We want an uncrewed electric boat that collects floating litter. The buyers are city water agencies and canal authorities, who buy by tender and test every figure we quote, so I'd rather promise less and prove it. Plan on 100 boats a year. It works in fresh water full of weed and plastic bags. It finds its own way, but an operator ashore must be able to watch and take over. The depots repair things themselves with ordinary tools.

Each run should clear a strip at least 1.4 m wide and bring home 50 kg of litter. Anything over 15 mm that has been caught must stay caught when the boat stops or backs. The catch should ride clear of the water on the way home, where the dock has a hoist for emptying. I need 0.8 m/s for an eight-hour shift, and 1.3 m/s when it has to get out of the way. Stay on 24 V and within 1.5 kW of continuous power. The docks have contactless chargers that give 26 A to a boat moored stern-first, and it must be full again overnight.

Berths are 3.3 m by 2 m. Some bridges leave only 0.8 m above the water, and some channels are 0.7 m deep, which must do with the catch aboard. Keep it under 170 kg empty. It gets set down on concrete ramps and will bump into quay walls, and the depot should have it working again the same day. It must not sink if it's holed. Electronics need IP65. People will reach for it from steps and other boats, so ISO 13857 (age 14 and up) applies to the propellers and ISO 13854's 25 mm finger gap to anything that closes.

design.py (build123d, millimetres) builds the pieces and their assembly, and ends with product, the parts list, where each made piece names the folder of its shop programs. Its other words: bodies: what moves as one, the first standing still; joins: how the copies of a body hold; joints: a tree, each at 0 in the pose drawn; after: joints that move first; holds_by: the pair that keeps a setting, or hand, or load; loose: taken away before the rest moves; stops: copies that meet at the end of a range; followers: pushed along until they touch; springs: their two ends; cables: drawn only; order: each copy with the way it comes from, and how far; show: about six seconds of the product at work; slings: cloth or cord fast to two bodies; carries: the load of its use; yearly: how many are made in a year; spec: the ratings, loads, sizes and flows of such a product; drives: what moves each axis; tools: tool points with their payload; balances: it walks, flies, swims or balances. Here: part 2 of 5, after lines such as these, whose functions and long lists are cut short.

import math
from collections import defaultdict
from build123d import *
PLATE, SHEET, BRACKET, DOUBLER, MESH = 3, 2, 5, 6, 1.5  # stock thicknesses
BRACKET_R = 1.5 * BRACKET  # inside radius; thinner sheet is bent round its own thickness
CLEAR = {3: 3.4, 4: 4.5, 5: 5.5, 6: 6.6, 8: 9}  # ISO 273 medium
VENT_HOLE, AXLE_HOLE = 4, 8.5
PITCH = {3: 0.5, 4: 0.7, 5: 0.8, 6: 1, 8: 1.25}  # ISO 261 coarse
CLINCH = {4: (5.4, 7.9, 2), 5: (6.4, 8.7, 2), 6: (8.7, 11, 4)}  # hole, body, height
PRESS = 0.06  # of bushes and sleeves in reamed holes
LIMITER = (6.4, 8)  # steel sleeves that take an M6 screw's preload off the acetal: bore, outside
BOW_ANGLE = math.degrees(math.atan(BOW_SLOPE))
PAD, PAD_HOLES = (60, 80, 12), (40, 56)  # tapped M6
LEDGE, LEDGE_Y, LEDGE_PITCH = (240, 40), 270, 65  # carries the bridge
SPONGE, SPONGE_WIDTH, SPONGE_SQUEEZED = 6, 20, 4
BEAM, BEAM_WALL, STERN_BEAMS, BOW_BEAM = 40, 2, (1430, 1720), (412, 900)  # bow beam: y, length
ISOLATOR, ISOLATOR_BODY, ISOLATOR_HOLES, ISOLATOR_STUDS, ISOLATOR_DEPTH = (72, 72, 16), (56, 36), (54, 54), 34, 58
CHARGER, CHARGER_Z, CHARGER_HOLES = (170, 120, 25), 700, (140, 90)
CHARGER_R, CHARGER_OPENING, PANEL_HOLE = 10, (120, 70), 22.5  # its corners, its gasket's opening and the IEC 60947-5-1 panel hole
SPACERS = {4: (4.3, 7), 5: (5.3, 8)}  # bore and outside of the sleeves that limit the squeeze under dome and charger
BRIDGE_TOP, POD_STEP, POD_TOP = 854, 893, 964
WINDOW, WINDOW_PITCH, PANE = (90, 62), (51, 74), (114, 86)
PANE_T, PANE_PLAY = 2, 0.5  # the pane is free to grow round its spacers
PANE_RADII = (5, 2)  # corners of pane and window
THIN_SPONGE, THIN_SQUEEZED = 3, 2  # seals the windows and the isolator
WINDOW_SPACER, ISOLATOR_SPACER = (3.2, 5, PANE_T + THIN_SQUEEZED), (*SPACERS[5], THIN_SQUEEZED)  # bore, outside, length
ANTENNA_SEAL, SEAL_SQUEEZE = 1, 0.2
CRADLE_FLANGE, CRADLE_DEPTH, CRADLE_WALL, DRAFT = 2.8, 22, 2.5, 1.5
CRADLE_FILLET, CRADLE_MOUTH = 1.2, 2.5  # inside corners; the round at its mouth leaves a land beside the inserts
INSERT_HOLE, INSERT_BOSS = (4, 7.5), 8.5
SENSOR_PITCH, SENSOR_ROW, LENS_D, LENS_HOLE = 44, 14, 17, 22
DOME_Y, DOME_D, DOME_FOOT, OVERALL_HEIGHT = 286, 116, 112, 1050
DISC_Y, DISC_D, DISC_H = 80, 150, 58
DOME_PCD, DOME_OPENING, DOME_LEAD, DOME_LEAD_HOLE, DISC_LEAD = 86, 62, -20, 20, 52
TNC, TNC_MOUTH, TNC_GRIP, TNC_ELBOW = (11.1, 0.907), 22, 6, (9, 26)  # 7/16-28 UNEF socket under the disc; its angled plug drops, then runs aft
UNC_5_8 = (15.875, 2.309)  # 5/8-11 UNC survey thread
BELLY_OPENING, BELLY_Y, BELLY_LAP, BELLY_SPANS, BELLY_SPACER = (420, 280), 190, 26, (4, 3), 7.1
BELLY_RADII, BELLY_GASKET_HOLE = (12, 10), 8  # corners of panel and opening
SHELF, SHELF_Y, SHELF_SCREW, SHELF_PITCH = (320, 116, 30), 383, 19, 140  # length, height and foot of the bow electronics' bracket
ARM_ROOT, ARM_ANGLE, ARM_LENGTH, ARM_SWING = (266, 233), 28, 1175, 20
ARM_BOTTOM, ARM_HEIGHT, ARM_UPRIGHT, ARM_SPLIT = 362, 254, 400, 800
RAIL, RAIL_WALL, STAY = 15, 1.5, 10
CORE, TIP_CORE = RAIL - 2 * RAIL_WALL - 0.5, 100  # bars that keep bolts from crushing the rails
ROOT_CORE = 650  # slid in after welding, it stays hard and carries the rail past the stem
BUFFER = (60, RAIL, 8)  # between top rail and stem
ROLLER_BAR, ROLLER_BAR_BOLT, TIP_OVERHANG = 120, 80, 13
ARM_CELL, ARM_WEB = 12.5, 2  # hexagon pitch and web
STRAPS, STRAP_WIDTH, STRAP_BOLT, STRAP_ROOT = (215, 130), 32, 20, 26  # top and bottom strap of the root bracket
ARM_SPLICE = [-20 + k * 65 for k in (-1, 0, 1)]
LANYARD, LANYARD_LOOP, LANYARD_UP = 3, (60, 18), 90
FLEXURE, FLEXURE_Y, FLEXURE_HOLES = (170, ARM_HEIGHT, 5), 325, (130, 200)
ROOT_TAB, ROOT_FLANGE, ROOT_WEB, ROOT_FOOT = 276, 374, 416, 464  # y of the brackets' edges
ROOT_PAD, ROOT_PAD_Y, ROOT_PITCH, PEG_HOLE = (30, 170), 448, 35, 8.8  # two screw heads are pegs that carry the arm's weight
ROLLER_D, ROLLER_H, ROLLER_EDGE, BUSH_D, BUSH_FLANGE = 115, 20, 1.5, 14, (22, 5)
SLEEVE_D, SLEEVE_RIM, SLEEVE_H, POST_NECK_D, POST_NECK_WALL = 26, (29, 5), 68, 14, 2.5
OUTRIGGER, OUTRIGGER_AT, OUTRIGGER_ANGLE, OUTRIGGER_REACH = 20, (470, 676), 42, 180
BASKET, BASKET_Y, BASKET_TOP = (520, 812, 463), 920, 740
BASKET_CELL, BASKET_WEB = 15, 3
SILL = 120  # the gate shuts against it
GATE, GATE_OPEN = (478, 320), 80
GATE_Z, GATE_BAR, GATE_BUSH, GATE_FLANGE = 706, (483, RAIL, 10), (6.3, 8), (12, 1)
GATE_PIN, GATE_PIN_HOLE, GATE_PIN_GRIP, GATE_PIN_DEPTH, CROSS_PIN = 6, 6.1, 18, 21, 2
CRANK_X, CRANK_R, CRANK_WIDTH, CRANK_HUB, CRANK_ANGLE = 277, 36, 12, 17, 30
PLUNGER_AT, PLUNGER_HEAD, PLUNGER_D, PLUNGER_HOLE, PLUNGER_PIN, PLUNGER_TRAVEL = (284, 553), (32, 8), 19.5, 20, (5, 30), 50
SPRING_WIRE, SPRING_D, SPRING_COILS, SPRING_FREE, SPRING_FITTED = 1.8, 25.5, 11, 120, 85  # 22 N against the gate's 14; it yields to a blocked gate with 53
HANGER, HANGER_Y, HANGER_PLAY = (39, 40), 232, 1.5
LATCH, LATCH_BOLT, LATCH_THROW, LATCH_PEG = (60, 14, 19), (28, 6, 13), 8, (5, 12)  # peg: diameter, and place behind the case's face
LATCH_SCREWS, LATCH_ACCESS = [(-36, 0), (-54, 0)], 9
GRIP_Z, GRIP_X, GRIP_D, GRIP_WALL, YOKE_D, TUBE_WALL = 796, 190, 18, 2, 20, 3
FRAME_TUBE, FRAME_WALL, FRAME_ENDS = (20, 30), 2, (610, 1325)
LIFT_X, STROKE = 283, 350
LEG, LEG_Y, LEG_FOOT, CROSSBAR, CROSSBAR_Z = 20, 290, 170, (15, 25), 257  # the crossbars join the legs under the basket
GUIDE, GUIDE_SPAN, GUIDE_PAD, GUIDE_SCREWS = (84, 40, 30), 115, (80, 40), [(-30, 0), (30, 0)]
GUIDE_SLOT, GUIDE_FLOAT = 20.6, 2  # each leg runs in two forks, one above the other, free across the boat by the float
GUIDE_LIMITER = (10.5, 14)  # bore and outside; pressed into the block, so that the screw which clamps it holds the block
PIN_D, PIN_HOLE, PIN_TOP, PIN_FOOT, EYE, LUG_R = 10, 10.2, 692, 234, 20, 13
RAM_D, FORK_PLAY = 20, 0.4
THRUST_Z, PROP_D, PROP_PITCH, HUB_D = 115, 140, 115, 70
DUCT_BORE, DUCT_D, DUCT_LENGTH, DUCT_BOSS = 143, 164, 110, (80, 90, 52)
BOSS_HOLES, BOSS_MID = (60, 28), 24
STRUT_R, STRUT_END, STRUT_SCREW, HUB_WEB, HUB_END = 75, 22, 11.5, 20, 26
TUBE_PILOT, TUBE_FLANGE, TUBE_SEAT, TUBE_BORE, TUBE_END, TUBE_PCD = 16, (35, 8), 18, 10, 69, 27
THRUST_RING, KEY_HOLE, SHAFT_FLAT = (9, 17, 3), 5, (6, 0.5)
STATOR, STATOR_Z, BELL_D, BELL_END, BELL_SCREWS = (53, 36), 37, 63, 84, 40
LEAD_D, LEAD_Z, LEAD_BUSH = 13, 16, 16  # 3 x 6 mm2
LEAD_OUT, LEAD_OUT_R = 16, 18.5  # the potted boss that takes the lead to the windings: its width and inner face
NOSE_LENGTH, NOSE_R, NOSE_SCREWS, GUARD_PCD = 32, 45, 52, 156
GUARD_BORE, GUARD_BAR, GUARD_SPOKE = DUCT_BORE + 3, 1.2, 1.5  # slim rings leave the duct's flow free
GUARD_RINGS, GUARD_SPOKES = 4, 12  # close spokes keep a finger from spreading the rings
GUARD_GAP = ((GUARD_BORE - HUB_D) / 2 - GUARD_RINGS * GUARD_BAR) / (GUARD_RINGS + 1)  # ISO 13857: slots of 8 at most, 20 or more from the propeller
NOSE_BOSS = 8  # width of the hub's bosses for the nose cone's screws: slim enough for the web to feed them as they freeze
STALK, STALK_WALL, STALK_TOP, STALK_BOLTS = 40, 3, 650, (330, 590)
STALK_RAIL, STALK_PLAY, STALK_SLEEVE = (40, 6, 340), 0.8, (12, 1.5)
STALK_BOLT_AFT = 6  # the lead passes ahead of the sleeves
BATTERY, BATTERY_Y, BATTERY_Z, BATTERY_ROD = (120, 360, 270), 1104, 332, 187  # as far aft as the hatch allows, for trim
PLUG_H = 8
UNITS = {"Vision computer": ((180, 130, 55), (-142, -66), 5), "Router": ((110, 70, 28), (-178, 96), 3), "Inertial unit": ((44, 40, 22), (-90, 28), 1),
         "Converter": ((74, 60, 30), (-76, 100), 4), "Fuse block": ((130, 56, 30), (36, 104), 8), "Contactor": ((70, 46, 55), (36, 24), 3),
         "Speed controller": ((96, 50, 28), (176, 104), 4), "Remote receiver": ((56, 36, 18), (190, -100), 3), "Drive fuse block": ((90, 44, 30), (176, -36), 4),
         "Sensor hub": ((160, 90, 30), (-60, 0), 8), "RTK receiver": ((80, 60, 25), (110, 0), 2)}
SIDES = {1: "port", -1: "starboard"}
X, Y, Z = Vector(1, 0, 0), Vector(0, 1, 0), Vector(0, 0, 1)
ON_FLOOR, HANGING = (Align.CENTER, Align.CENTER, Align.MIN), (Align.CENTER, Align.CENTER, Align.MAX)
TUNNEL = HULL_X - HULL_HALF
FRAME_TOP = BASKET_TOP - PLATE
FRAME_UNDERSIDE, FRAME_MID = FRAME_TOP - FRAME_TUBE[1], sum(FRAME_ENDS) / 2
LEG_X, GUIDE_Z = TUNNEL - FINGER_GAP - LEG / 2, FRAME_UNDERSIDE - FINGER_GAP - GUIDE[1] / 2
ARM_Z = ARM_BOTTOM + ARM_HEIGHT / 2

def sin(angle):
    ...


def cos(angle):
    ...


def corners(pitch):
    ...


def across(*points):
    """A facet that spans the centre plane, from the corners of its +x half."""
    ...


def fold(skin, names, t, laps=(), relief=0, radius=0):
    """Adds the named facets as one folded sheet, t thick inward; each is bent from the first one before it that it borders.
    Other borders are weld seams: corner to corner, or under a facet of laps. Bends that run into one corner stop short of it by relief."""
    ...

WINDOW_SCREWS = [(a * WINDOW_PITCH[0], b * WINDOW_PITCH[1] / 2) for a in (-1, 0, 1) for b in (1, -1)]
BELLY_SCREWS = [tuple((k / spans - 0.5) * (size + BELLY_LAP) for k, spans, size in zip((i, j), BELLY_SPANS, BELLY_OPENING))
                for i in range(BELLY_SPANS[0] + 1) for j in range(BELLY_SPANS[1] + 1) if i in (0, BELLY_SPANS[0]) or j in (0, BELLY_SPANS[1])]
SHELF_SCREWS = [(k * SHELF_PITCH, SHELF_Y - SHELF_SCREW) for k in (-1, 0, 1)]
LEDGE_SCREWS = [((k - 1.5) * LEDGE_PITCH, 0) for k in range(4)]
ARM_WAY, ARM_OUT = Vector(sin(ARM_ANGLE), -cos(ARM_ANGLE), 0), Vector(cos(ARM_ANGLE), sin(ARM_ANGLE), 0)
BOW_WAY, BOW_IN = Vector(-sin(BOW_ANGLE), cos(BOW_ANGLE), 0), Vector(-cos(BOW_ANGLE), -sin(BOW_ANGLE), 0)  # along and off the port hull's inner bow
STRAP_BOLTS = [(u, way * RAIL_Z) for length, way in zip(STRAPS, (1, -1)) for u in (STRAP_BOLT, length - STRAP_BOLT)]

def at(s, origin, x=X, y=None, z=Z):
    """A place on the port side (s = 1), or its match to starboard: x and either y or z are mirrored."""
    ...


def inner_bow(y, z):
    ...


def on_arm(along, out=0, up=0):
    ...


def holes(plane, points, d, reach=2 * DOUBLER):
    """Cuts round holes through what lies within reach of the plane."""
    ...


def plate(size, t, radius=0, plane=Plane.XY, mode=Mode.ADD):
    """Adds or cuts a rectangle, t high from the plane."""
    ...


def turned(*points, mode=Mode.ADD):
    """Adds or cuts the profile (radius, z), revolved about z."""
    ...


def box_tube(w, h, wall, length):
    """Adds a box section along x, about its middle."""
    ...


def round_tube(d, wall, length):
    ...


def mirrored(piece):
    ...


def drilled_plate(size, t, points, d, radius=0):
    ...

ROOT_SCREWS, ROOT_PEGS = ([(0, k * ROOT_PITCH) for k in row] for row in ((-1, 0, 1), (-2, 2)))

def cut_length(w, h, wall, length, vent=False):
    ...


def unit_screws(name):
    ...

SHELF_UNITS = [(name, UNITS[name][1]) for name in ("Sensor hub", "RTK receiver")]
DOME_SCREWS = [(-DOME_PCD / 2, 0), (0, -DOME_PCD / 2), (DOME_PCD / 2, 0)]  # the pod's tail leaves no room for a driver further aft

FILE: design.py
def make_bow_beam():
    return cut_length(BEAM, BEAM, BEAM_WALL, BOW_BEAM[1])


def make_bridge_doubler():
    return drilled_plate(LEDGE, PAD[2], LEDGE_SCREWS, 8)


BELLY = [v + 2 * BELLY_LAP for v in BELLY_OPENING]


def make_belly_panel():  # a plain cover, screwed down on spacers
    with BuildPart() as part:
        plate(BELLY, -PLATE, BELLY_RADII[0])
        holes(Plane.XY, BELLY_SCREWS, CLEAR[5])
        holes(Plane.XY, [(0, 0)], 12.5)
    return part.part


def make_belly_gasket():  # closed-cell sponge, squeezed by a third with 150 N a screw
    with BuildPart() as part:
        plate(BELLY, -SPONGE, BELLY_RADII[0])
        plate(BELLY_OPENING, -SPONGE, BELLY_RADII[1], mode=Mode.SUBTRACT)
        holes(Plane.XY, BELLY_SCREWS, BELLY_GASKET_HOLE)
    return part.part


def make_sensor_shelf():  # holds hub and receiver clear of the floor, their plugs toward the belly opening
    x, y, foot = SHELF[0] / 2, SHELF[1] / 2, SHELF[2]
    with BuildPart() as part:
        fold({"web": across((x, -y, 0), (x, y, 0)), "foot": across((x, -y, foot), (x, -y, 0))}, ["web", "foot"], PLATE)
        holes(Plane.XZ.offset(y), [(along, SHELF_SCREW) for along, _ in SHELF_SCREWS], CLINCH[5][0])
        for name, place in SHELF_UNITS:
            holes(Plane((*place, 0)), unit_screws(name), CLEAR[4])
    return part.part


def make_window_gasket():  # closed-cell sponge that surrounds each screw, squeezed by a third
    with BuildPart() as part:
        plate(PANE, THIN_SPONGE, PANE_RADII[0])
        plate(WINDOW, THIN_SPONGE, PANE_RADII[1], mode=Mode.SUBTRACT)
        holes(Plane.XY, WINDOW_SCREWS, WINDOW_SPACER[1])
    return part.part


def make_dome_gasket():  # closed-cell sponge that surrounds each screw, squeezed by a third
    with BuildPart() as part:
        add(make_ring(DOME_OPENING, DOME_FOOT, SPONGE))
        holes(Plane.XY, DOME_SCREWS, SPACERS[4][1])
    return part.part


def make_antenna_gasket():
    return make_ring(17, 30, ANTENNA_SEAL)


def make_charger_gasket():  # closed-cell sponge that surrounds each screw, squeezed by a third with 150 N a screw
    with BuildPart() as part:
        add(drilled_plate(CHARGER[:2], SPONGE, corners(CHARGER_HOLES), SPACERS[5][1], CHARGER_R))
        plate(CHARGER_OPENING, SPONGE, CHARGER_R, mode=Mode.SUBTRACT)
    return part.part


def make_isolator_gasket():  # closed-cell sponge that surrounds each screw, squeezed by a third
    with BuildPart() as part:
        add(drilled_plate(ISOLATOR[:2], THIN_SPONGE, corners(ISOLATOR_HOLES), ISOLATOR_SPACER[1], 8))
        holes(Plane.XY, [(0, 0)], ISOLATOR_BODY[0] + 1)
    return part.part


def make_side_pane():
    return drilled_plate(PANE, PANE_T, WINDOW_SCREWS, WINDOW_SPACER[1] + PANE_PLAY, PANE_RADII[0])


def make_nose_pane():
    with BuildPart() as part:
        add(make_side_pane())
        holes(Plane.XY, [(0, -SENSOR_ROW)], LENS_HOLE)
    return part.part


SENSOR_SCREWS = [(-SENSOR_PITCH / 2, 0), (SENSOR_PITCH / 2, 0)]


def cradle_cup(wall):
    with BuildPart() as part:
        with BuildSketch():
            RectangleRounded(*[v + 2 * wall for v in WINDOW], 3 + wall)
        extrude(amount=-CRADLE_DEPTH - wall)
        draft(part.faces().filter_by(Axis.Z, reverse=True), Plane.XY, -DRAFT)
        fillet(part.edges().group_by(Axis.Z)[0], CRADLE_FILLET + wall)
    return part.part


def make_sensor_cradle():  # clamps the pane and carries what looks through it
    with BuildPart() as part:
        plate(PANE, -CRADLE_FLANGE, PANE_RADII[0])
        with BuildSketch():  # bosses
            SlotCenterToCenter(WINDOW_PITCH[1], INSERT_BOSS, 90)
            with Locations(*corners((2 * WINDOW_PITCH[0], WINDOW_PITCH[1]))):
                Circle(INSERT_BOSS / 2)
        extrude(amount=-INSERT_HOLE[1] - 2, taper=DRAFT)
        add(cradle_cup(CRADLE_WALL))
        add(cradle_cup(0), mode=Mode.SUBTRACT)
        for level, radius in ((-2, CRADLE_FILLET), (-1, CRADLE_MOUTH)):  # the flange's back, then its face
            flange = part.faces().filter_by(Plane.XY).sort_by(Axis.Z)[level]
            fillet(flange.inner_wires().edges(), radius)
        with Locations(*WINDOW_SCREWS):  # heat-set inserts
            Cone(INSERT_HOLE[0] / 2 - 0.05, INSERT_HOLE[0] / 2 + 0.03, INSERT_HOLE[1], align=HANGING, mode=Mode.SUBTRACT)
        for row in (SENSOR_ROW, -SENSOR_ROW):
            holes(Plane((0, row, -CRADLE_DEPTH)), SENSOR_SCREWS, CLEAR[3])
            holes(Plane((0, row, -CRADLE_DEPTH)), [(0, 0)], 12)
    return part.part


# ---------------------------------------------------------------- guide arms and stern rollers
def mesh_grid(size, cell, margin):
    """Rows of hexagons that lie along x: the first one's centre, the pitches and the counts."""
    pitch = (cell, cell * sin(60))
    count = [int((size[0] - 2 * margin[0] - 1.5 * cell) / pitch[0]) + 1, int((size[1] - 2 * margin[1] - cell) / pitch[1]) + 1]
    count = [count[0] - count[0] % 3, count[1] - count[1] % 2]
    return (-(count[0] - 0.5) * pitch[0] / 2, -(count[1] - 1) * pitch[1] / 2), pitch, count


# Perforated panels: size, hexagon pitch, web, plain margins. Long runs are butted on the uprights
BASKET_FRAME = (BASKET[0] - 2 * MESH, BASKET[1] - 2 * MESH, BASKET[2] - 2 * PLATE)
BASKET_PANEL = BASKET_FRAME[0] / 2 - 1.5
MESHES = {**dict.fromkeys(("Root mesh", "Middle mesh"), ((ARM_HEIGHT, ARM_UPRIGHT - 1), ARM_CELL, ARM_WEB, (10, 3))),
          "Outer mesh": ((ARM_HEIGHT, ARM_LENGTH - ARM_SPLIT - 17), ARM_CELL, ARM_WEB, (10, 3)),
          "Basket wall": ((BASKET_FRAME[2] - 6, BASKET_PANEL), BASKET_CELL, BASKET_WEB, (8, 6)),
          "Basket sill": ((BASKET_FRAME[0] - 6, SILL), BASKET_CELL, BASKET_WEB, (4, 6)),
          "Basket gate": (GATE, BASKET_CELL, BASKET_WEB, (4, 6)),
          "Basket floor": ((BASKET_FRAME[0] - 6, BASKET_PANEL), BASKET_CELL, BASKET_WEB, (4, 6))}
MESH_THICK = {**dict.fromkeys(MESHES, MESH), "Basket floor": PLATE}
MESH_BOLTS = [(up, along - ARM_UPRIGHT / 2) for along, up in STRAP_BOLTS]


def mesh_panel(name, bolts=()):
    size, cell, web, margin = MESHES[name]
    first, pitch, count = mesh_grid(size, cell, margin)
    r = (cell - web) / 2 / cos(30)
    hexagon = Wire.make_polygon([(r * cos(a), r * sin(a)) for a in range(30, 360, 60)])
    pattern = [hexagon.moved(Pos(first[0] + (i + j % 2 / 2) * pitch[0], first[1] + j * pitch[1])) for i in range(count[0]) for j in range(count[1])]
    pattern += [Wire.make_circle(CLEAR[5] / 2).moved(Pos(x, y)) for x, y in bolts]
    with BuildPart() as part:
        extrude(Face(Wire.make_rect(*size), pattern).moved(Pos(0, 0, -MESH_THICK[name] / 2)), MESH_THICK[name], dir=Z, clean=False)
    return part.part


def make_root_mesh():
    return mesh_panel("Root mesh", MESH_BOLTS)


def make_middle_mesh():
    return mesh_panel("Middle mesh")


def make_outer_mesh():
    return mesh_panel("Outer mesh")


OUTER_RAIL = ARM_LENGTH - ARM_SPLIT + TIP_OVERHANG


def make_inner_rail(strap=STRAPS[0]):
    with BuildPart() as part:
        box_tube(RAIL, RAIL, RAIL_WALL, ARM_SPLIT)
        holes(Plane.XZ, [(u - ARM_SPLIT / 2, 0) for u in (STRAP_BOLT, strap - STRAP_BOLT)], CLEAR[5])
    return part.part


def make_lower_inner_rail():
    return make_inner_rail(STRAPS[1])


def make_outer_rail(length=OUTER_RAIL):
    with BuildPart() as part:
        box_tube(RAIL, RAIL, RAIL_WALL, length)
        holes(Plane.XY, [(length / 2 - TIP_OVERHANG, 0)], AXLE_HOLE)
        holes(Plane.XY, [(length / 2 - TIP_OVERHANG - ROLLER_BAR_BOLT, 0)], CLEAR[5])
    return part.part


def make_roller_bar():
    return make_outer_rail(ROLLER_BAR)


def make_arm_upright():
    return cut_length(RAIL, STAY, RAIL_WALL, ARM_HEIGHT - 2 * RAIL, vent=True)


CORE_BOLTS = [(u - ROOT_CORE / 2, 0) for u in sorted({u for u, _ in STRAP_BOLTS})]


def make_root_core():
    with BuildPart() as part:
        Box(ROOT_CORE, CORE, CORE)
        holes(Plane.XZ, CORE_BOLTS, CLEAR[5])
    return part.part


def make_tip_core():
    with BuildPart() as part:
        Box(TIP_CORE, CORE, CORE)
        holes(Plane.XY, [(ROLLER_BAR_BOLT / 2, 0)], AXLE_HOLE)
        holes(Plane.XY, [(-ROLLER_BAR_BOLT / 2, 0)], CLEAR[5])
    return part.part


def make_splice_upright():
    with BuildPart() as part:
        Box(ARM_HEIGHT - 2 * RAIL, RAIL, RAIL)
        holes(Plane.XY, [(up, 0) for up in (*ARM_SPLICE, LANYARD_UP)], CLEAR[5])
    return part.part


BRACKET_FACE = -RAIL / 2 - MESH - BRACKET  # inboard face of the arm's bracket, from the rails' middle
BRACKET_KNEE = on_arm(-6, BRACKET_FACE)
FLEXURE_X = BRACKET_KNEE.X  # the flexure's outboard face
ARM_PIVOT = Vector(FLEXURE_X - FLEXURE[2] / 2, FLEXURE_Y, ARM_Z)
STEM_ALONG = (inner_bow(0, ARM_Z) - on_arm(0)).dot(ARM_WAY)


def upright_strip(path, height):
    return {k: [a - Z * (height / 2), b - Z * (height / 2), b + Z * (height / 2), a + Z * (height / 2)] for k, (a, b) in enumerate(zip(path, path[1:]))}


def make_port_arm_bracket():
    with BuildPart() as part:
        fold(upright_strip([Vector(FLEXURE_X, ROOT_TAB, ARM_Z), BRACKET_KNEE, on_arm(STRAPS[0], BRACKET_FACE)], ARM_HEIGHT), [1, 0], BRACKET, radius=BRACKET_R)
        face = Plane(on_arm(0, BRACKET_FACE), ARM_WAY, -ARM_OUT)
        inner, far = ARM_HEIGHT / 2 - STRAP_WIDTH, STRAPS[0] + 10
        with BuildSketch(face) as fork:
            Polygon((STRAP_ROOT, inner), (STRAP_ROOT, -inner), (STRAPS[1], -inner), (STRAPS[1], -far), (far, -far), (far, inner), align=None)
            fillet(fork.vertices().group_by(Axis.X)[0], 5)
        extrude(amount=-BRACKET, mode=Mode.SUBTRACT)
        holes(face, STRAP_BOLTS, CLEAR[5])
        holes(Plane((FLEXURE_X, FLEXURE_Y, ARM_Z), Y, X), corners(FLEXURE_HOLES)[2:], CLEAR[6])
    return part.part


def make_starboard_arm_bracket():
    return mirrored(make_port_arm_bracket())


ROOT_PAD_Z = ARM_BOTTOM + ARM_HEIGHT - ROOT_PAD[1] / 2


def make_port_root_plate():
    with BuildPart() as part:
        foot = lambda y: inner_bow(y, ARM_Z) - X * ((PAD[2] + BRACKET) / cos(BOW_ANGLE))
        fold(upright_strip([foot(ROOT_FOOT), foot(ROOT_WEB), Vector(FLEXURE_X, ROOT_WEB, ARM_Z), Vector(FLEXURE_X, ROOT_FLANGE, ARM_Z)], ARM_HEIGHT), [1, 0, 2], BRACKET, radius=BRACKET_R)
        seat = Plane(at(1, inner_bow(ROOT_PAD_Y, ROOT_PAD_Z) + BOW_IN * PAD[2], BOW_WAY, z=BOW_IN))
        holes(seat, ROOT_SCREWS, CLEAR[5])
        holes(seat, ROOT_PEGS, PEG_HOLE)
        holes(Plane((FLEXURE_X, FLEXURE_Y, ARM_Z), Y, X), corners(FLEXURE_HOLES)[:2], CLEAR[6])
    return part.part


def make_starboard_root_plate():
    return mirrored(make_port_root_plate())


def make_flexure():  # the arm's hinge and return spring
    with BuildPart() as part:
        plate(FLEXURE[:2], FLEXURE[2], 3, Plane.XY.offset(-FLEXURE[2] / 2))
        holes(Plane.XY, corners(FLEXURE_HOLES), LIMITER[1] + 0.2)
    return part.part


def make_stem_buffer():
    with BuildPart() as part:
        plate(BUFFER[:2], BUFFER[2], 3)
    return part.part


def make_roller():
    with BuildPart() as part:
        Cylinder(ROLLER_D / 2, ROLLER_H, align=ON_FLOOR)
        chamfer(part.edges().filter_by(GeomType.CIRCLE), ROLLER_EDGE)
        Hole(BUSH_D / 2)
        chamfer(part.edges().filter_by(GeomType.CIRCLE).group_by(SortBy.RADIUS)[0], 0.5)
    return part.part


BUSH_H, BUSH_PLAY, AXLE_BORE = BUSH_FLANGE[1] + ROLLER_H + 0.4, 0.15, 8.2


def make_roller_bush():
    with BuildPart() as part:
        r, (flange, foot) = (BUSH_D - BUSH_PLAY) / 2, BUSH_FLANGE
        turned((0, 0), (flange / 2, 0), (flange / 2, foot), (r, foot), (r, BUSH_H - 0.5), (r - 0.5, BUSH_H), (0, BUSH_H))
        Hole(AXLE_BORE / 2)
    return part.part


def make_post_sleeve():
    with BuildPart() as part:
        r, (rim, foot) = SLEEVE_D / 2, SLEEVE_RIM
        turned((0, 0), (rim / 2, 0), (rim / 2, foot), (r, foot + 1.5), (r, SLEEVE_H - 0.5), (r - 0.5, SLEEVE_H), (0, SLEEVE_H))
        Hole(AXLE_HOLE / 2)
    return part.part


POST_NECK_H = ARM_HEIGHT - 2 * RAIL - 3 * SLEEVE_H


def make_post_neck():
    with BuildPart() as part:
        round_tube(POST_NECK_D, POST_NECK_WALL, POST_NECK_H)
    return part.part


def make_outrigger():
    with BuildPart() as part:
        Box(2 * (OUTRIGGER_REACH + 15), OUTRIGGER, OUTRIGGER)
        split(bisect_by=Plane((0, 0, 0), z_dir=(cos(OUTRIGGER_ANGLE), sin(OUTRIGGER_ANGLE), 0)))
        holes(Plane.XY, [(OUTRIGGER_REACH, 0)], AXLE_HOLE)
    return part.part


def make_outrigger_plate():
    return drilled_plate(PAD[:2], DOUBLER, corners(PAD_HOLES), CLEAR[6], 4)


# ---------------------------------------------------------------- basket and lift
def make_basket_wall():
    return mesh_panel("Basket wall")


def make_basket_sill():
    return mesh_panel("Basket sill")


def make_basket_gate():
    return mesh_panel("Basket gate")


GATE_PIN_ROOT, CROSS_PIN_X = GATE_BAR[0] / 2 - GATE_PIN_GRIP, (GATE_BAR[0] - GATE_PIN_GRIP) / 2
GATE_PINS = {1: CRANK_X + BRACKET / 2 - GATE_PIN_ROOT, -1: BASKET_FRAME[0] / 2 - GATE_PIN_ROOT}  # lengths; the port one carries the crank


def make_gate_bar():
    with BuildPart() as part:
        Box(*GATE_BAR)
        for s in SIDES:
            holes(Plane.YZ.offset(s * GATE_BAR[0] / 2), [(0, 0)], GATE_PIN_HOLE, GATE_PIN_DEPTH)
            holes(Plane.XY, [(s * CROSS_PIN_X, 0)], CROSS_PIN)
    return part.part


def make_gate_pin(length=GATE_PINS[-1]):
    with BuildPart() as part:
        Cylinder(GATE_PIN / 2, length, rotation=(0, 90, 0))
        holes(Plane.XY, [((GATE_PIN_GRIP - length) / 2, 0)], CROSS_PIN)
    return part.part


def make_crank_pin():
    return make_gate_pin(GATE_PINS[1])


def make_gate_crank():  # kneed, so that only its round end bears on the plunger
    with BuildPart() as part:
        with BuildSketch():
            for middle, angle in ((CRANK_R / 4, 45), (3 * CRANK_R / 4, -45)):
                with Locations((middle, CRANK_R / 4)):
                    SlotCenterToCenter(CRANK_R * cos(45), CRANK_WIDTH, angle)
            Circle(CRANK_HUB / 2)
            Circle(GATE_PIN_HOLE / 2, mode=Mode.SUBTRACT)
        extrude(amount=BRACKET / 2, both=True)
    return part.part


PLUNGER_TOP = GATE_Z + CRANK_R * sin(CRANK_ANGLE) - CRANK_WIDTH / 2

SPRING_SEAT = PLUNGER_TOP - PLUNGER_HEAD[1] - SPRING_FITTED
PLUNGER_PIN_Z = SPRING_SEAT - DOUBLER - PLUNGER_PIN[0] / 2  # the pin stops on one lug or the other
PLUNGER_LUGS = (SPRING_SEAT - DOUBLER, PLUNGER_PIN_Z - PLUNGER_PIN[0] / 2 - PLUNGER_TRAVEL - DOUBLER)  # their undersides
PLUNGER_FOOT = PLUNGER_LUGS[1] - 2
PLUNGER_LENGTH = PLUNGER_TOP - PLUNGER_FOOT


def make_plunger():
    r, (head, high) = PLUNGER_D / 2, PLUNGER_HEAD
    with BuildPart() as part:
        turned((0, 0), (r - 1, 0), (r, 1), (r, PLUNGER_LENGTH - high), (head / 2, PLUNGER_LENGTH - high), (head / 2, PLUNGER_LENGTH), (0, PLUNGER_LENGTH))
        holes(Plane.XZ, [(0, PLUNGER_PIN_Z - PLUNGER_FOOT)], PLUNGER_PIN[0])
    return part.part


def make_plunger_spring():
    return make_ring(SPRING_D - 2 * SPRING_WIRE, SPRING_D, SPRING_FITTED)


def make_plunger_lug():
    with BuildPart() as part:
        with BuildSketch():
            Rectangle(TUNNEL - PLUNGER_AT[0], PLUNGER_HEAD[0], align=(Align.MIN, Align.CENTER))
            Circle(PLUNGER_HEAD[0] / 2)
            Circle(PLUNGER_HOLE / 2, mode=Mode.SUBTRACT)
        extrude(amount=DOUBLER)
    return part.part


def make_basket_floor():
    return mesh_panel("Basket floor")


def make_basket_rail():
    return cut_length(RAIL, RAIL, RAIL_WALL, BASKET_FRAME[1])


def make_basket_crossbar():
    return cut_length(RAIL, RAIL, RAIL_WALL, BASKET_FRAME[0] - 2 * RAIL, vent=True)


def make_basket_upright():
    return cut_length(RAIL, RAIL, RAIL_WALL, BASKET_FRAME[2] - 2 * RAIL, vent=True)


GATE_AT = Vector(0, BASKET_Y - (BASKET_FRAME[1] - RAIL) / 2, GATE_Z)
GATE_RISE, GATE_DROP = GATE_Z - FRAME_TOP + BASKET_FRAME[2] / 2, GATE[1] - GATE_BAR[2] / 2  # pivot above the post's middle, and above the gate's edge
GATE_LEAN = 2 * math.degrees(math.atan(RAIL / 2 / GATE_DROP))  # it hangs on the bar's back, so its weight leans it on the sill
# Its edge meets the grips at this angle.
GATE_SWING = round(GATE_LEAN + math.degrees(math.atan2(GATE_DROP, RAIL / 2 + MESH) + math.asin((GRIP_Z - GRIP_D / 2 - GATE_Z) / GATE_DROP)), 1)


def make_gate_post():
    with BuildPart() as part:
        add(make_basket_upright())
        holes(Plane.XY, [(GATE_RISE, 0)], GATE_BUSH[1])  # H7
    return part.part


def make_hanger():
    with BuildPart() as part:
        plate(HANGER, PLATE, 4)
    return part.part


YOKE_POST_H = GRIP_Z - YOKE_D / 2 - BASKET_TOP


def make_yoke_post():
    return cut_length(RAIL, RAIL, RAIL_WALL, YOKE_POST_H, vent=True)


def make_yoke():
    with BuildPart() as part:
        round_tube(YOKE_D, TUBE_WALL, BASKET[0])
    return part.part


def make_grip():
    with BuildPart() as part:
        round_tube(GRIP_D, GRIP_WALL, 2 * HANGER_Y - 10)
        holes(Plane.XY.offset(-GRIP_D / 2), [(0, 0)], VENT_HOLE, 2 * GRIP_WALL)  # for welding and anodising
        holes(Plane.XY, [(-HANGER_Y, 0), (HANGER_Y, 0)], YOKE_D)  # coped to the yokes
    return part.part


LATCH_Y = HANGER_Y - HANGER[1] / 2 - HANGER_PLAY  # the cases' faces stop the hangers fore and aft
RAIL_HOLES = [(BASKET_Y - FRAME_MID + a * (LATCH_Y + x), y) for a in (1, -1) for x, y in LATCH_SCREWS]


def make_lift_rail():
    with BuildPart() as part:
        box_tube(*FRAME_TUBE, FRAME_WALL, FRAME_ENDS[1] - FRAME_ENDS[0])
        for way, d in ((1, CLEAR[4]), (-1, LATCH_ACCESS)):  # the latches' screws go in from below and clamp the top wall only
            holes(Plane.XY.offset(way * FRAME_TUBE[1] / 2), RAIL_HOLES, d)
    return part.part


def make_lift_crossbar():
    return cut_length(*CROSSBAR, FRAME_WALL, 2 * LEG_X - LEG, vent=True)


def make_lift_leg():  # open at its foot, so that it drains
    return cut_length(LEG, LEG, FRAME_WALL, FRAME_UNDERSIDE - LEG_FOOT)


def make_head_lug():  # wraps the rail's corner, and stands no further out than the actuator's rod
    r, side, underside = RAM_D / 2, LEG_X + FRAME_TUBE[0] / 2 - LIFT_X, FRAME_UNDERSIDE - PIN_TOP
    with BuildPart() as part:
        with BuildSketch():
            Polygon((-r, -r), (r, -r), (r, underside), (side + 3, underside + 22), (side, underside + 22), (side, underside),
                    (side + 3 - FRAME_TUBE[0], underside), (-r, 0), align=None)
            Circle(PIN_HOLE / 2, mode=Mode.SUBTRACT)
        extrude(amount=BRACKET / 2, both=True)
    return part.part


GUIDE_ROOT = TUNNEL - PAD[2] - LEG_X - LEG / 2 - GUIDE_FLOAT
GUIDE_FORK, GUIDE_SEAT, GUIDE_LEAD_IN, GUIDE_WASHER = 38, 18, 3, (6.4, 17, 3)


def make_guide_block():  # its limiters' wide bores let it settle on the leg before it is tightened
    with BuildPart() as part:
        plate(GUIDE[:2], GUIDE_SEAT)
        plate((GUIDE_FORK, GUIDE[1]), GUIDE[2])
        plate((GUIDE_SLOT, GUIDE[1]), GUIDE[2], 0, Plane.XY.offset(GUIDE_ROOT), Mode.SUBTRACT)
        chamfer(part.edges().filter_by(Axis.Z).group_by(lambda edge: abs(edge.center().X))[0], GUIDE_LEAD_IN)
        holes(Plane.XY, GUIDE_SCREWS, GUIDE_LIMITER[1], GUIDE[2])  # H7
    return part.part


CLEVIS = EYE + 1 + 2 * DOUBLER  # over both foot lugs
PIN_PLAY, PIN_HEAD, PIN_GROOVE, PIN_CLIP, PIN_TAIL = 0.25, (14, 3), (8, 1.1), 1, 6  # clip and tail: beyond the grip


def make_clevis_pin(grip=CLEVIS):  # groove for a DIN 6799 clip of size 8
    with BuildPart() as part:
        r, (head, high), length = (PIN_D - PIN_PLAY) / 2, PIN_HEAD, grip + PIN_TAIL
        turned((0, -high), (head / 2, -high), (head / 2, 0), (r, 0), (r, length - 1), (r - 1, length), (0, length))
        start, (root, wide) = grip + PIN_CLIP, PIN_GROOVE
        turned((root / 2, start), (r, start), (r, start + wide), (root / 2, start + wide), mode=Mode.SUBTRACT)
    return part.part


def make_head_pin():
    return make_clevis_pin(RAM_D)


# ---------------------------------------------------------------- thrusters: z runs aft from the duct's mouth, y up
DIAGONALS = (45, 135, 225, 315)
TUBE_SCREWS = [(TUBE_PCD / 2 * cos(a), TUBE_PCD / 2 * sin(a)) for a in (90, 210, 330)]
GUARD_ANGLES, GUARD_RIB = (30, 150, 270), 9
GUARD_SCREWS = [(GUARD_PCD / 2 * cos(a), GUARD_PCD / 2 * sin(a)) for a in GUARD_ANGLES]
CONE_SCREWS = [(-NOSE_SCREWS / 2, 0), (NOSE_SCREWS / 2, 0)]
PROP_SCREWS = [(-BELL_SCREWS / 2, 0), (BELL_SCREWS / 2, 0)]
STRUT_FOOT, SINK_D, CONE_SEAT, CONE_RECESS, PROP_WALL, PROP_EYE = 9, 9, 10, 9, 4, 22
END_FLOAT, SHAFT_D, COLLAR = 0.1, 8, (16, 8)
SHAFT_R, COLLAR_Z, DUCT_EXIT = SHAFT_D / 2 - 0.025, HUB_WEB - 1 - END_FLOAT - COLLAR[1] / 2, Plane.XY.offset(DUCT_LENGTH)


def radial(angle, r, z):
    """A plane at radius r that faces outward, with its x along the thruster's axis."""
    return Plane((r * cos(angle), r * sin(angle), z), Z, (cos(angle), sin(angle), 0))


def duct_casting():
    bore, outer = DUCT_BORE / 2, DUCT_D / 2
    with BuildPart() as part:
        with BuildSketch(Plane.XZ):
            with BuildLine():  # nozzle
                Polyline((outer, DUCT_BOSS[2] - 12), (outer, 0), (bore + 2.5, 0))
                RadiusArc((bore + 2.5, 0), (bore, 8), 15)
                Polyline((bore, 8), (bore, DUCT_LENGTH), (bore + 3, DUCT_LENGTH))
                TangentArc((outer, DUCT_BOSS[2] - 12), (bore + 3, DUCT_LENGTH), tangent=(0, 1))
            make_face()
        revolve(axis=Axis.Z)
        for angle in GUARD_ANGLES:  # ribs for the exit guard's screws
            plate((2 * DUCT_LENGTH / 3, GUARD_RIB), bore + 2 - outer, 0, radial(angle, outer - 0.5, 2 * DUCT_LENGTH / 3))
        with BuildSketch():  # mounting boss
            Rectangle(*DUCT_BOSS[:2], align=(Align.CENTER, Align.MIN))
            Circle(bore + 4, mode=Mode.SUBTRACT)
        extrude(amount=DUCT_BOSS[2])
        for angle in DIAGONALS:  # seats for the struts' feet
            plate((2 * STRUT_END, STRUT_FOOT + 1), -9, 0, radial(angle, STRUT_R + 0.3, 0), Mode.SUBTRACT)
    return part.part


BOSS_FACE = Plane((0, DUCT_BOSS[1], BOSS_MID), -X, Y)
TAP_DEPTH = 12


def blind_threads(plane, points, d):
    """Cuts tapped holes into the plane's face, drilled three pitches deeper than the thread."""
    holes(plane, points, d, TAP_DEPTH)
    holes(plane, points, round(d - PITCH[d], 1), TAP_DEPTH + 3 * PITCH[d])


def make_duct():
    with BuildPart() as part:
        add(duct_casting())
        blind_threads(BOSS_FACE, corners(BOSS_HOLES), 5)
        blind_threads(Plane.XY, GUARD_SCREWS, 3)
        blind_threads(DUCT_EXIT, GUARD_SCREWS, 3)
        holes(BOSS_FACE, [(0, LEAD_Z - BOSS_MID)], LEAD_D + 2, 25)
        with Locations(*[radial(angle, DUCT_D / 2, STRUT_SCREW) for angle in DIAGONALS]):
            CounterSinkHole(CLEAR[4] / 2, SINK_D / 2, 12, 90)
    return part.part


def lead_slot(mode):
    with BuildSketch(Plane((0, LEAD_OUT_R - 0.5, LEAD_Z - LEAD_OUT / 2 - 1))) as slot:
        RectangleRounded(LEAD_OUT + 2, 30, 1, align=(Align.CENTER, Align.MIN))
    extrude(slot.sketch, HUB_END + 6, mode=mode)


def collar_room(mode):
    with BuildSketch() as room:
        Circle(HUB_D / 2 - 5)
        with PolarLocations(HUB_D / 2, 2):
            SlotCenterToCenter(HUB_D - NOSE_SCREWS, NOSE_BOSS, mode=Mode.SUBTRACT)
        fillet(room.vertices().group_by(lambda v: abs(v.X))[-1], 1.5)
    extrude(room.sketch, HUB_WEB, mode=mode)


def strut_hub_casting():
    with BuildPart() as part:
        Cylinder(HUB_D / 2, HUB_END, align=ON_FLOOR)
        for angle in DIAGONALS:
            with BuildSketch(radial(angle, HUB_D / 2 - 3, STRUT_SCREW)):
                SlotOverall(STRUT_END - 3, 7)
            extrude(amount=STRUT_R - HUB_D / 2 - 5)
            plate((2 * (STRUT_END - STRUT_SCREW), STRUT_FOOT), -12, 2, radial(angle, STRUT_R, STRUT_SCREW))
        turned((BELL_D / 2 - 3, HUB_END), (BELL_D / 2 - 1, HUB_END), (BELL_D / 2 - 1, HUB_END + 6), (BELL_D / 2 - 3, HUB_END + 6))  # labyrinth lip against line and weed
        collar_room(Mode.SUBTRACT)
        lead_slot(Mode.SUBTRACT)
    return part.part


def make_strut_hub():
    with BuildPart() as part:
        add(strut_hub_casting())
        for angle in DIAGONALS:
            blind_threads(radial(angle, STRUT_R, STRUT_SCREW), [(0, 0)], 4)
        blind_threads(Plane.XY, CONE_SCREWS, 4)
        holes(Plane.XY.offset(HUB_END), [(0, 0)], TUBE_PILOT, 7)  # H7
        holes(Plane.XY.offset(HUB_END), TUBE_SCREWS, CLEAR[3], 7)
        holes(radial(270, HUB_D / 2, COLLAR_Z), [(0, 0)], KEY_HOLE, 8)  # a key reaches the collar's screw
    return part.part


NOSE_SKIRT = NOSE_LENGTH - NOSE_R + math.sqrt(NOSE_R ** 2 - (HUB_D / 2) ** 2)


def make_nose_cone():
    with BuildPart() as part:
        with BuildSketch(Plane.XZ):
            with BuildLine():
                Polyline((0, -NOSE_LENGTH), (0, 0), (HUB_D / 2, 0), (HUB_D / 2, -NOSE_SKIRT))
                RadiusArc((HUB_D / 2, -NOSE_SKIRT), (0, -NOSE_LENGTH), NOSE_R)
            make_face()
        revolve(axis=Axis.Z)
        holes(Plane.XY, CONE_SCREWS, CLEAR[4])
        holes(Plane.XY.offset(-NOSE_LENGTH), CONE_SCREWS, CONE_RECESS, NOSE_LENGTH - CONE_SEAT)
    return part.part


TUBE_PROFILE = [(TUBE_PILOT / 2 - 0.53, HUB_WEB), (TUBE_PILOT / 2 - 0.03, HUB_WEB + 0.5), (TUBE_PILOT / 2 - 0.03, HUB_END), (TUBE_FLANGE[0] / 2, HUB_END),
                (TUBE_FLANGE[0] / 2, HUB_END + TUBE_FLANGE[1]), (TUBE_SEAT / 2 + 3, HUB_END + TUBE_FLANGE[1]), (TUBE_SEAT / 2 + 3, STATOR_Z),
                (TUBE_SEAT / 2 - 0.03, STATOR_Z), (TUBE_SEAT / 2 - 0.03, TUBE_END - 0.5), (TUBE_SEAT / 2 - 0.53, TUBE_END)]


def make_bearing_tube():
    with BuildPart() as part:
        turned((0, HUB_WEB), *TUBE_PROFILE, (0, TUBE_END))
        Hole(TUBE_BORE / 2, 2 * TUBE_END)  # H7
        chamfer(part.edges().filter_by(GeomType.CIRCLE).group_by(SortBy.RADIUS)[0], 0.4)
        holes(Plane.XY.offset(HUB_END), TUBE_SCREWS, 3, TUBE_FLANGE[1])
    return part.part


BLADE = ((28, 36, 6), (42, 50, 5), (56, 60, 3.5), (71, 58, 2.2))  # radius, chord, thickness


BLADE_ANGLES, PROP_BORE, PROP_MOUTH = (0, 120, 240), BELL_D + 0.1, HUB_END + 1


def blade_twist(r):
    return 90 - math.degrees(math.atan(PROP_PITCH / (2 * math.pi * r)))


def propeller_casting():
    with BuildPart() as part:
        for angle in BLADE_ANGLES:
            for r, chord, thick in BLADE:
                with BuildSketch(radial(angle, r, DUCT_LENGTH / 2)):
                    SlotOverall(chord, thick, blade_twist(r))
            loft()
        Cylinder(PROP_D / 2, 2 * DUCT_LENGTH, rotation=(0, 0, 60), mode=Mode.INTERSECT)
        with Locations((0, 0, PROP_MOUTH)):
            Cylinder(HUB_D / 2, BELL_END + PROP_WALL - PROP_MOUTH, rotation=(0, 0, 60), align=ON_FLOOR)
        Cylinder(BELL_D / 2 - 1.5, BELL_END - 2, align=ON_FLOOR, mode=Mode.SUBTRACT)
    return part.part


def make_port_propeller():
    with BuildPart() as part:
        add(propeller_casting())
        Cylinder(PROP_BORE / 2, BELL_END, align=ON_FLOOR, mode=Mode.SUBTRACT)
        chamfer(part.faces().sort_by(Axis.Z)[0].inner_wires()[0].edges(), 0.5)
        holes(Plane.XY.offset(BELL_END), PROP_SCREWS, CLEAR[4])
        holes(Plane.XY.offset(BELL_END), [(0, 0)], PROP_EYE)
    return part.part


def make_starboard_propeller():
    return mirrored(make_port_propeller())


def make_weed_guard(spoke_root=HUB_D / 2 + GUARD_GAP + GUARD_BAR / 2):  # every third spoke lies in line with a strut
    rings = [HUB_D / 2 + k * (GUARD_GAP + GUARD_BAR) for k in range(GUARD_RINGS, 0, -1)]
    with BuildPart() as part:
        with BuildSketch():
            for outer, inner in [(DUCT_D / 2 + 1, GUARD_BORE / 2)] + [(r, r - GUARD_BAR) for r in rings]:
                Circle(outer)
                Circle(inner, mode=Mode.SUBTRACT)
            with PolarLocations(spoke_root, GUARD_SPOKES, DIAGONALS[0]):
                Rectangle(GUARD_PCD / 2 - spoke_root, GUARD_SPOKE, align=(Align.MIN, Align.CENTER))
            with Locations(*GUARD_SCREWS):
                Circle(CLEAR[3] / 2, mode=Mode.SUBTRACT)
        extrude(amount=-SHEET)
    return part.part


def make_exit_guard():  # carries the tail cone; with its three screws out, the propeller comes off aft
    with BuildPart() as part:
        add(make_weed_guard(spoke_root=HUB_D / 4))
        Cylinder(HUB_D / 2, SHEET, align=HANGING)
        holes(Plane.XY, CONE_SCREWS, CLEAR[4])
    return part.part


STALK_FOOT = THRUST_Z + DUCT_BOSS[1] + DOUBLER
STALK_MID = (STALK_FOOT + STALK_TOP) / 2


def make_stalk():
    with BuildPart() as part:
        box_tube(STALK, STALK, STALK_WALL, STALK_TOP - STALK_FOOT)
        holes(Plane.XY, [(z - STALK_MID, -STALK_BOLT_AFT) for z in STALK_BOLTS], STALK_SLEEVE[0] + 0.2, STALK)
    return part.part


def make_stalk_sleeve():  # takes the bolt's clamping force
    with BuildPart() as part:
        round_tube(*STALK_SLEEVE, STALK + STALK_PLAY / 2)
    return part.part


def make_stalk_foot():
    with BuildPart() as part:
        plate((DUCT_BOSS[0], STALK + 14), DOUBLER, 6)
        holes(Plane.XY, corners(BOSS_HOLES), CLEAR[5])
        holes(Plane.XY, [(0, LEAD_Z - BOSS_MID)], LEAD_BUSH)
    return part.part


# ---------------------------------------------------------------- bought units
def make_stator():
    with BuildPart() as part:
        with Locations((0, 0, STATOR_Z)):
            Cylinder(STATOR[0] / 2, STATOR[1], align=ON_FLOOR)
            with PolarLocations(STATOR[0] / 2, 12, 15):
                Box(6, 2, STATOR[1], align=ON_FLOOR, mode=Mode.SUBTRACT)
        Hole(TUBE_SEAT / 2, 2 * TUBE_END)
        chamfer(part.edges().filter_by(GeomType.CIRCLE).group_by(SortBy.RADIUS)[0], 0.6)
        with BuildSketch(Plane.XY.offset(STATOR_Z)):  # lead-out
            Circle(STATOR[0] / 2)
            with Locations((0, LEAD_OUT_R)):
                Rectangle(LEAD_OUT, STATOR[0], align=(Align.CENTER, Align.MIN), mode=Mode.INTERSECT)
        extrude(amount=LEAD_Z - LEAD_OUT / 2 - STATOR_Z)
    return part.part


def make_rotor():
    with BuildPart() as part:
        r, face, bore = SHAFT_R, TUBE_END + 2 * THRUST_RING[2] + END_FLOAT, STATOR[0] / 2 + 0.75
        turned((0, 8), (r - 0.5, 8), (r, 8.5), (r, face), (7.5, face), (7.5, face + 1), (bore, face + 1), (bore, STATOR_Z - 1), (BELL_D / 2, STATOR_Z - 1),
               (BELL_D / 2, BELL_END - 1), (BELL_D / 2 - 1, BELL_END), (0, BELL_END))
        with Locations((0, 0, STATOR_Z - 1)):  # gaps between the magnets
            with PolarLocations(bore, 14):
                Box(4, 2, STATOR[1] + 2, align=ON_FLOOR, mode=Mode.SUBTRACT)
        holes(Plane.XY.offset(BELL_END), PROP_SCREWS, 4, 9)
        plate((SHAFT_FLAT[0], SHAFT_D), SHAFT_D, 0, radial(270, r - SHAFT_FLAT[1], COLLAR_Z), Mode.SUBTRACT)  # flat for the collar's screw
    return part.part


def make_shaft_bearing():
    with BuildPart() as part:
        r = (TUBE_BORE + PRESS) / 2
        turned((SHAFT_D / 2, -9), (r - 0.3, -9), (r, -8.5), (r, 0), (7.5, 0), (7.5, 1), (SHAFT_D / 2, 1))
    return part.part


def make_sleeve_bearing():
    with BuildPart() as part:
        r = (TUBE_BORE + PRESS) / 2
        turned((SHAFT_D / 2, -10), (r - 0.3, -10), (r, -9.5), (r, 0), (SHAFT_D / 2, 0))
    return part.part


def make_thrust_seat():  # centred by the stator's bore; its grooves lead water over the face and grit away
    with BuildPart() as part:
        add(make_ring(THRUST_RING[0], TUBE_SEAT - 0.1, THRUST_RING[2]))
        with Locations((0, 0, THRUST_RING[2])):
            with PolarLocations(TUBE_SEAT / 2, 3):
                Box(TUBE_SEAT, 1.5, 0.8, align=HANGING, mode=Mode.SUBTRACT)
    return part.part


def make_shaft_collar():
    with BuildPart() as part:
        Cylinder(COLLAR[0] / 2, COLLAR[1])
        Hole(SHAFT_D / 2)
        holes(Plane.XZ.offset(-COLLAR[0] / 2), [(0, 0)], 4, 6)
    return part.part


RAM_GLAND, PISTON, MOTOR_Y, MOTOR_END = (28, 10), (26, 15), 40, 135  # gland: its face from the rod's pin, its length


def make_actuator_case():  # about its pin
    foot = PIN_FOOT - PIN_TOP + RAM_GLAND[0]
    with BuildPart() as part:
        with BuildSketch(Plane((0, MOTOR_Y / 2, -14))):  # gearbox
            SlotCenterToCenter(MOTOR_Y, 38, 90)
        extrude(amount=-36)
        with Locations((0, MOTOR_Y, -50)):  # motor
            Cylinder(18, MOTOR_END - 50, align=HANGING)
        turned((0, foot), (16, foot), (16, -50), (0, -50))
        with BuildSketch(Plane.XZ):
            Circle(11)
            Rectangle(22, 15, align=(Align.CENTER, Align.MAX))
            Circle(PIN_D / 2, mode=Mode.SUBTRACT)
        extrude(amount=EYE / 2, both=True)
        low = foot + RAM_GLAND[1]
        high, bore = low + STROKE + PISTON[1], PISTON[0] / 2 + 0.1
        turned((0, foot), (RAM_D / 2 + 0.1, foot), (RAM_D / 2 + 0.1, low), (bore, low), (bore, high), (0, high), mode=Mode.SUBTRACT)
    return part.part


def make_actuator_rod():  # about its pin
    with BuildPart() as part:
        low = sum(RAM_GLAND) + STROKE
        turned((0, -11), (RAM_D / 2, -11), (RAM_D / 2, low), (PISTON[0] / 2, low), (PISTON[0] / 2, low + PISTON[1]), (0, low + PISTON[1]))
        holes(Plane.XZ, [(0, 0)], PIN_D)
        Box(RAM_D, BRACKET + FORK_PLAY, RAM_D + 4, mode=Mode.SUBTRACT)  # fork
    return part.part


LATCH_FLOOR = PLATE + 0.5  # the bolt's underside, just over the hanger


def make_latch_case():  # about its face; the bolt shoots along x
    (length, wide, high), (peg, behind) = LATCH_BOLT, LATCH_PEG
    with BuildPart() as part:
        plate(LATCH[:2], LATCH[2], 2, Plane((-LATCH[0] / 2, 0, 0)))
        plate((2 * (length + 2), wide + 0.2), high + 0.2, 0, Plane.XY.offset(LATCH_FLOOR - 0.1), Mode.SUBTRACT)
        plate((LATCH_THROW + peg, peg + 0.2), -high, 0, Plane((-behind - LATCH_THROW / 2, 0, LATCH[2])), Mode.SUBTRACT)
        holes(Plane.XY, LATCH_SCREWS, 4, 10)
    return part.part


def make_latch_bolt():  # a hanger that comes down on its bevel pushes it back
    (length, wide, high), (peg, behind) = LATCH_BOLT, LATCH_PEG
    with BuildPart() as part:
        with BuildSketch(Plane((0, 0, LATCH_FLOOR), X, -Y)):
            Polygon((LATCH_THROW - length, 0), (LATCH_THROW, 0), (LATCH_THROW, 2), (0, high), (LATCH_THROW - length, high), align=None)
        extrude(amount=wide / 2, both=True)
        with Locations((-behind, 0, LATCH_FLOOR + high)):
            Cylinder(peg / 2, 14, align=ON_FLOOR)
        fillet(part.edges().sort_by(Axis.Z)[-1], 1.5)
    return part.part


BATTERY_POLES, BATTERY_SOCKET, POLE_H = {"plus": (42, 60), "minus": (-42, 60)}, (42, 130), 14


def make_battery():
    with BuildPart() as part:
        plate(BATTERY[:2], BATTERY[2], 10)
        fillet(part.edges().group_by(Axis.Z)[0], 4)
        with Locations(*[(x, y, BATTERY[2]) for x, y in BATTERY_POLES.values()]):
            Cylinder(11, POLE_H, align=ON_FLOOR)
        with Locations((*BATTERY_POLES["plus"], BATTERY[2])):  # its keys take only the red lead's plug
            Box(5, 28, POLE_H, align=ON_FLOOR)
        with Locations((*BATTERY_SOCKET, BATTERY[2])):  # CAN socket of its management board
            Cylinder(6, POLE_H, align=ON_FLOOR)
        with Locations(*[(s * 42, -25, BATTERY[2]) for s in SIDES]):  # carrying handles
            Box(16, 130, 30, align=ON_FLOOR)
            Box(16, 106, 22, align=ON_FLOOR, mode=Mode.SUBTRACT)
    return part.part


def plug_places(name):
    (length, width, height), _, count = UNITS[name]
    return [Vector((k - (count - 1) / 2) * (length - 6) / count, width / 2 - 12, height) for k in range(count)]


def make_unit(name, fins=False):
    """A cased unit with tapped feet and its keyed plugs or studs on top."""
    length, width, height = UNITS[name][0]
    with BuildPart() as part:
        plate((length, width), height, 4)
        if fins:
            with BuildSketch(Plane((0, -14, height))):
                with GridLocations(9, 0, length // 9 - 1, 1):
                    Rectangle(6, width - 20)
            extrude(amount=-height / 3, mode=Mode.SUBTRACT)
        with Locations(*plug_places(name)):
            Cylinder(6.5, PLUG_H, align=ON_FLOOR)
        holes(Plane.XY, unit_screws(name), 4, 10)
    return part.part


SENSOR_TAIL = 10


def sensor_case(size):
    plate(size[:2], size[2], 3)
    Cylinder(5, SENSOR_TAIL, align=HANGING)
    holes(Plane.XY, SENSOR_SCREWS, 3, 7)


def make_radar():
    with BuildPart() as part:
        sensor_case((82, 28, 18))
    return part.part


def make_litter_camera():
    with BuildPart() as part:
        sensor_case((56, 24, 12))
        Cylinder(LENS_D / 2, CRADLE_DEPTH + 8, align=ON_FLOOR)
        fillet(part.edges().sort_by(Axis.Z)[-1], 5)
    return part.part


BUBBLE_R = 38
DOME_SEAT = OVERALL_HEIGHT - POD_TOP - SPONGE_SQUEEZED - BUBBLE_R


def make_dome_camera():
    r = DOME_D / 2
    with BuildPart() as part:
        with BuildSketch(Plane.XZ):
            with BuildLine():
                Polyline((0, DOME_SEAT + 28), (0, 0), (DOME_FOOT / 2, 0), (DOME_FOOT / 2, 5), (r, 5), (r, 11))
                TangentArc((r, 11), (BUBBLE_R + 3, DOME_SEAT), tangent=(0, 1))
                Line((BUBBLE_R + 3, DOME_SEAT), (28, DOME_SEAT))
                CenterArc((0, DOME_SEAT), 28, 0, 90)
            make_face()
        revolve(axis=Axis.Z)
        holes(Plane((0, -26, DOME_SEAT + 12), X, -Y), [(0, 0)], 14, 8)  # lens
        holes(Plane.XY, DOME_SCREWS, 4, 10)
    return part.part


def make_camera_bubble():
    with BuildPart() as part:
        Sphere(BUBBLE_R)
        Sphere(BUBBLE_R - 2, mode=Mode.SUBTRACT)
        split(bisect_by=Plane.XY)
    return part.part


def make_disc_antenna():
    r = DISC_D / 2
    with BuildPart() as part:
        with BuildSketch(Plane.XZ):
            with BuildLine():
                Polyline((0, DISC_H), (0, 0), (15, 0), (15, 6))
                RadiusArc((15, 6), (r - 18, 34), 70)
                Polyline((r - 18, 34), (r - 6, 35), (r, 40), (r, 43))
                Spline((r, 43), (r - 14, 54), (0, DISC_H), tangents=((-0.4, 1), (-1, 0)))
            make_face()
        revolve(axis=Axis.Z)
        with Locations((0, DISC_LEAD, TNC_MOUTH)):  # TNC socket
            Cylinder(TNC[0] / 2, 14, align=ON_FLOOR)
        holes(Plane.XY, [(0, 0)], UNC_5_8[0], 20)
    return part.part


def make_antenna_plug():  # about the socket's mouth
    drop, reach = TNC_ELBOW
    with BuildPart() as part:
        turned((0, -drop - 5), (5.5, -drop - 5), (5.5, -4), (7.5, -4), (7.5, TNC_GRIP), (TNC[0] / 2, TNC_GRIP), (TNC[0] / 2, 0), (0, 0))
        with Locations(Plane((0, 0, -drop), X, Y)):
            Cylinder(3.5, reach, align=ON_FLOOR)
    return part.part


STUB = 16  # length of the aerials' and vents' M12 x 1.5 shanks


def make_studded(d, high, crown):
    """A puck, aerial, vent or switch that is held by a nut from inside."""
    with BuildPart() as part:
        Cylinder(d / 2, high, align=ON_FLOOR)
        fillet(part.edges().sort_by(Axis.Z)[-1], crown)
        Cylinder(6, STUB, align=HANGING)
    return part.part


BARREL = 40  # of the stop button, M22 x 1.5


def make_stop_button():
    with BuildPart() as part:
        turned((0, -BARREL), (11, -BARREL), (11, 0), (15, 0), (15, 8), (9, 8), (9, 16), (20, 16), (20, 28), (0, 28))
        fillet(part.edges().filter_by(GeomType.CIRCLE).sort_by(Axis.Z)[-1], 7)
    return part.part
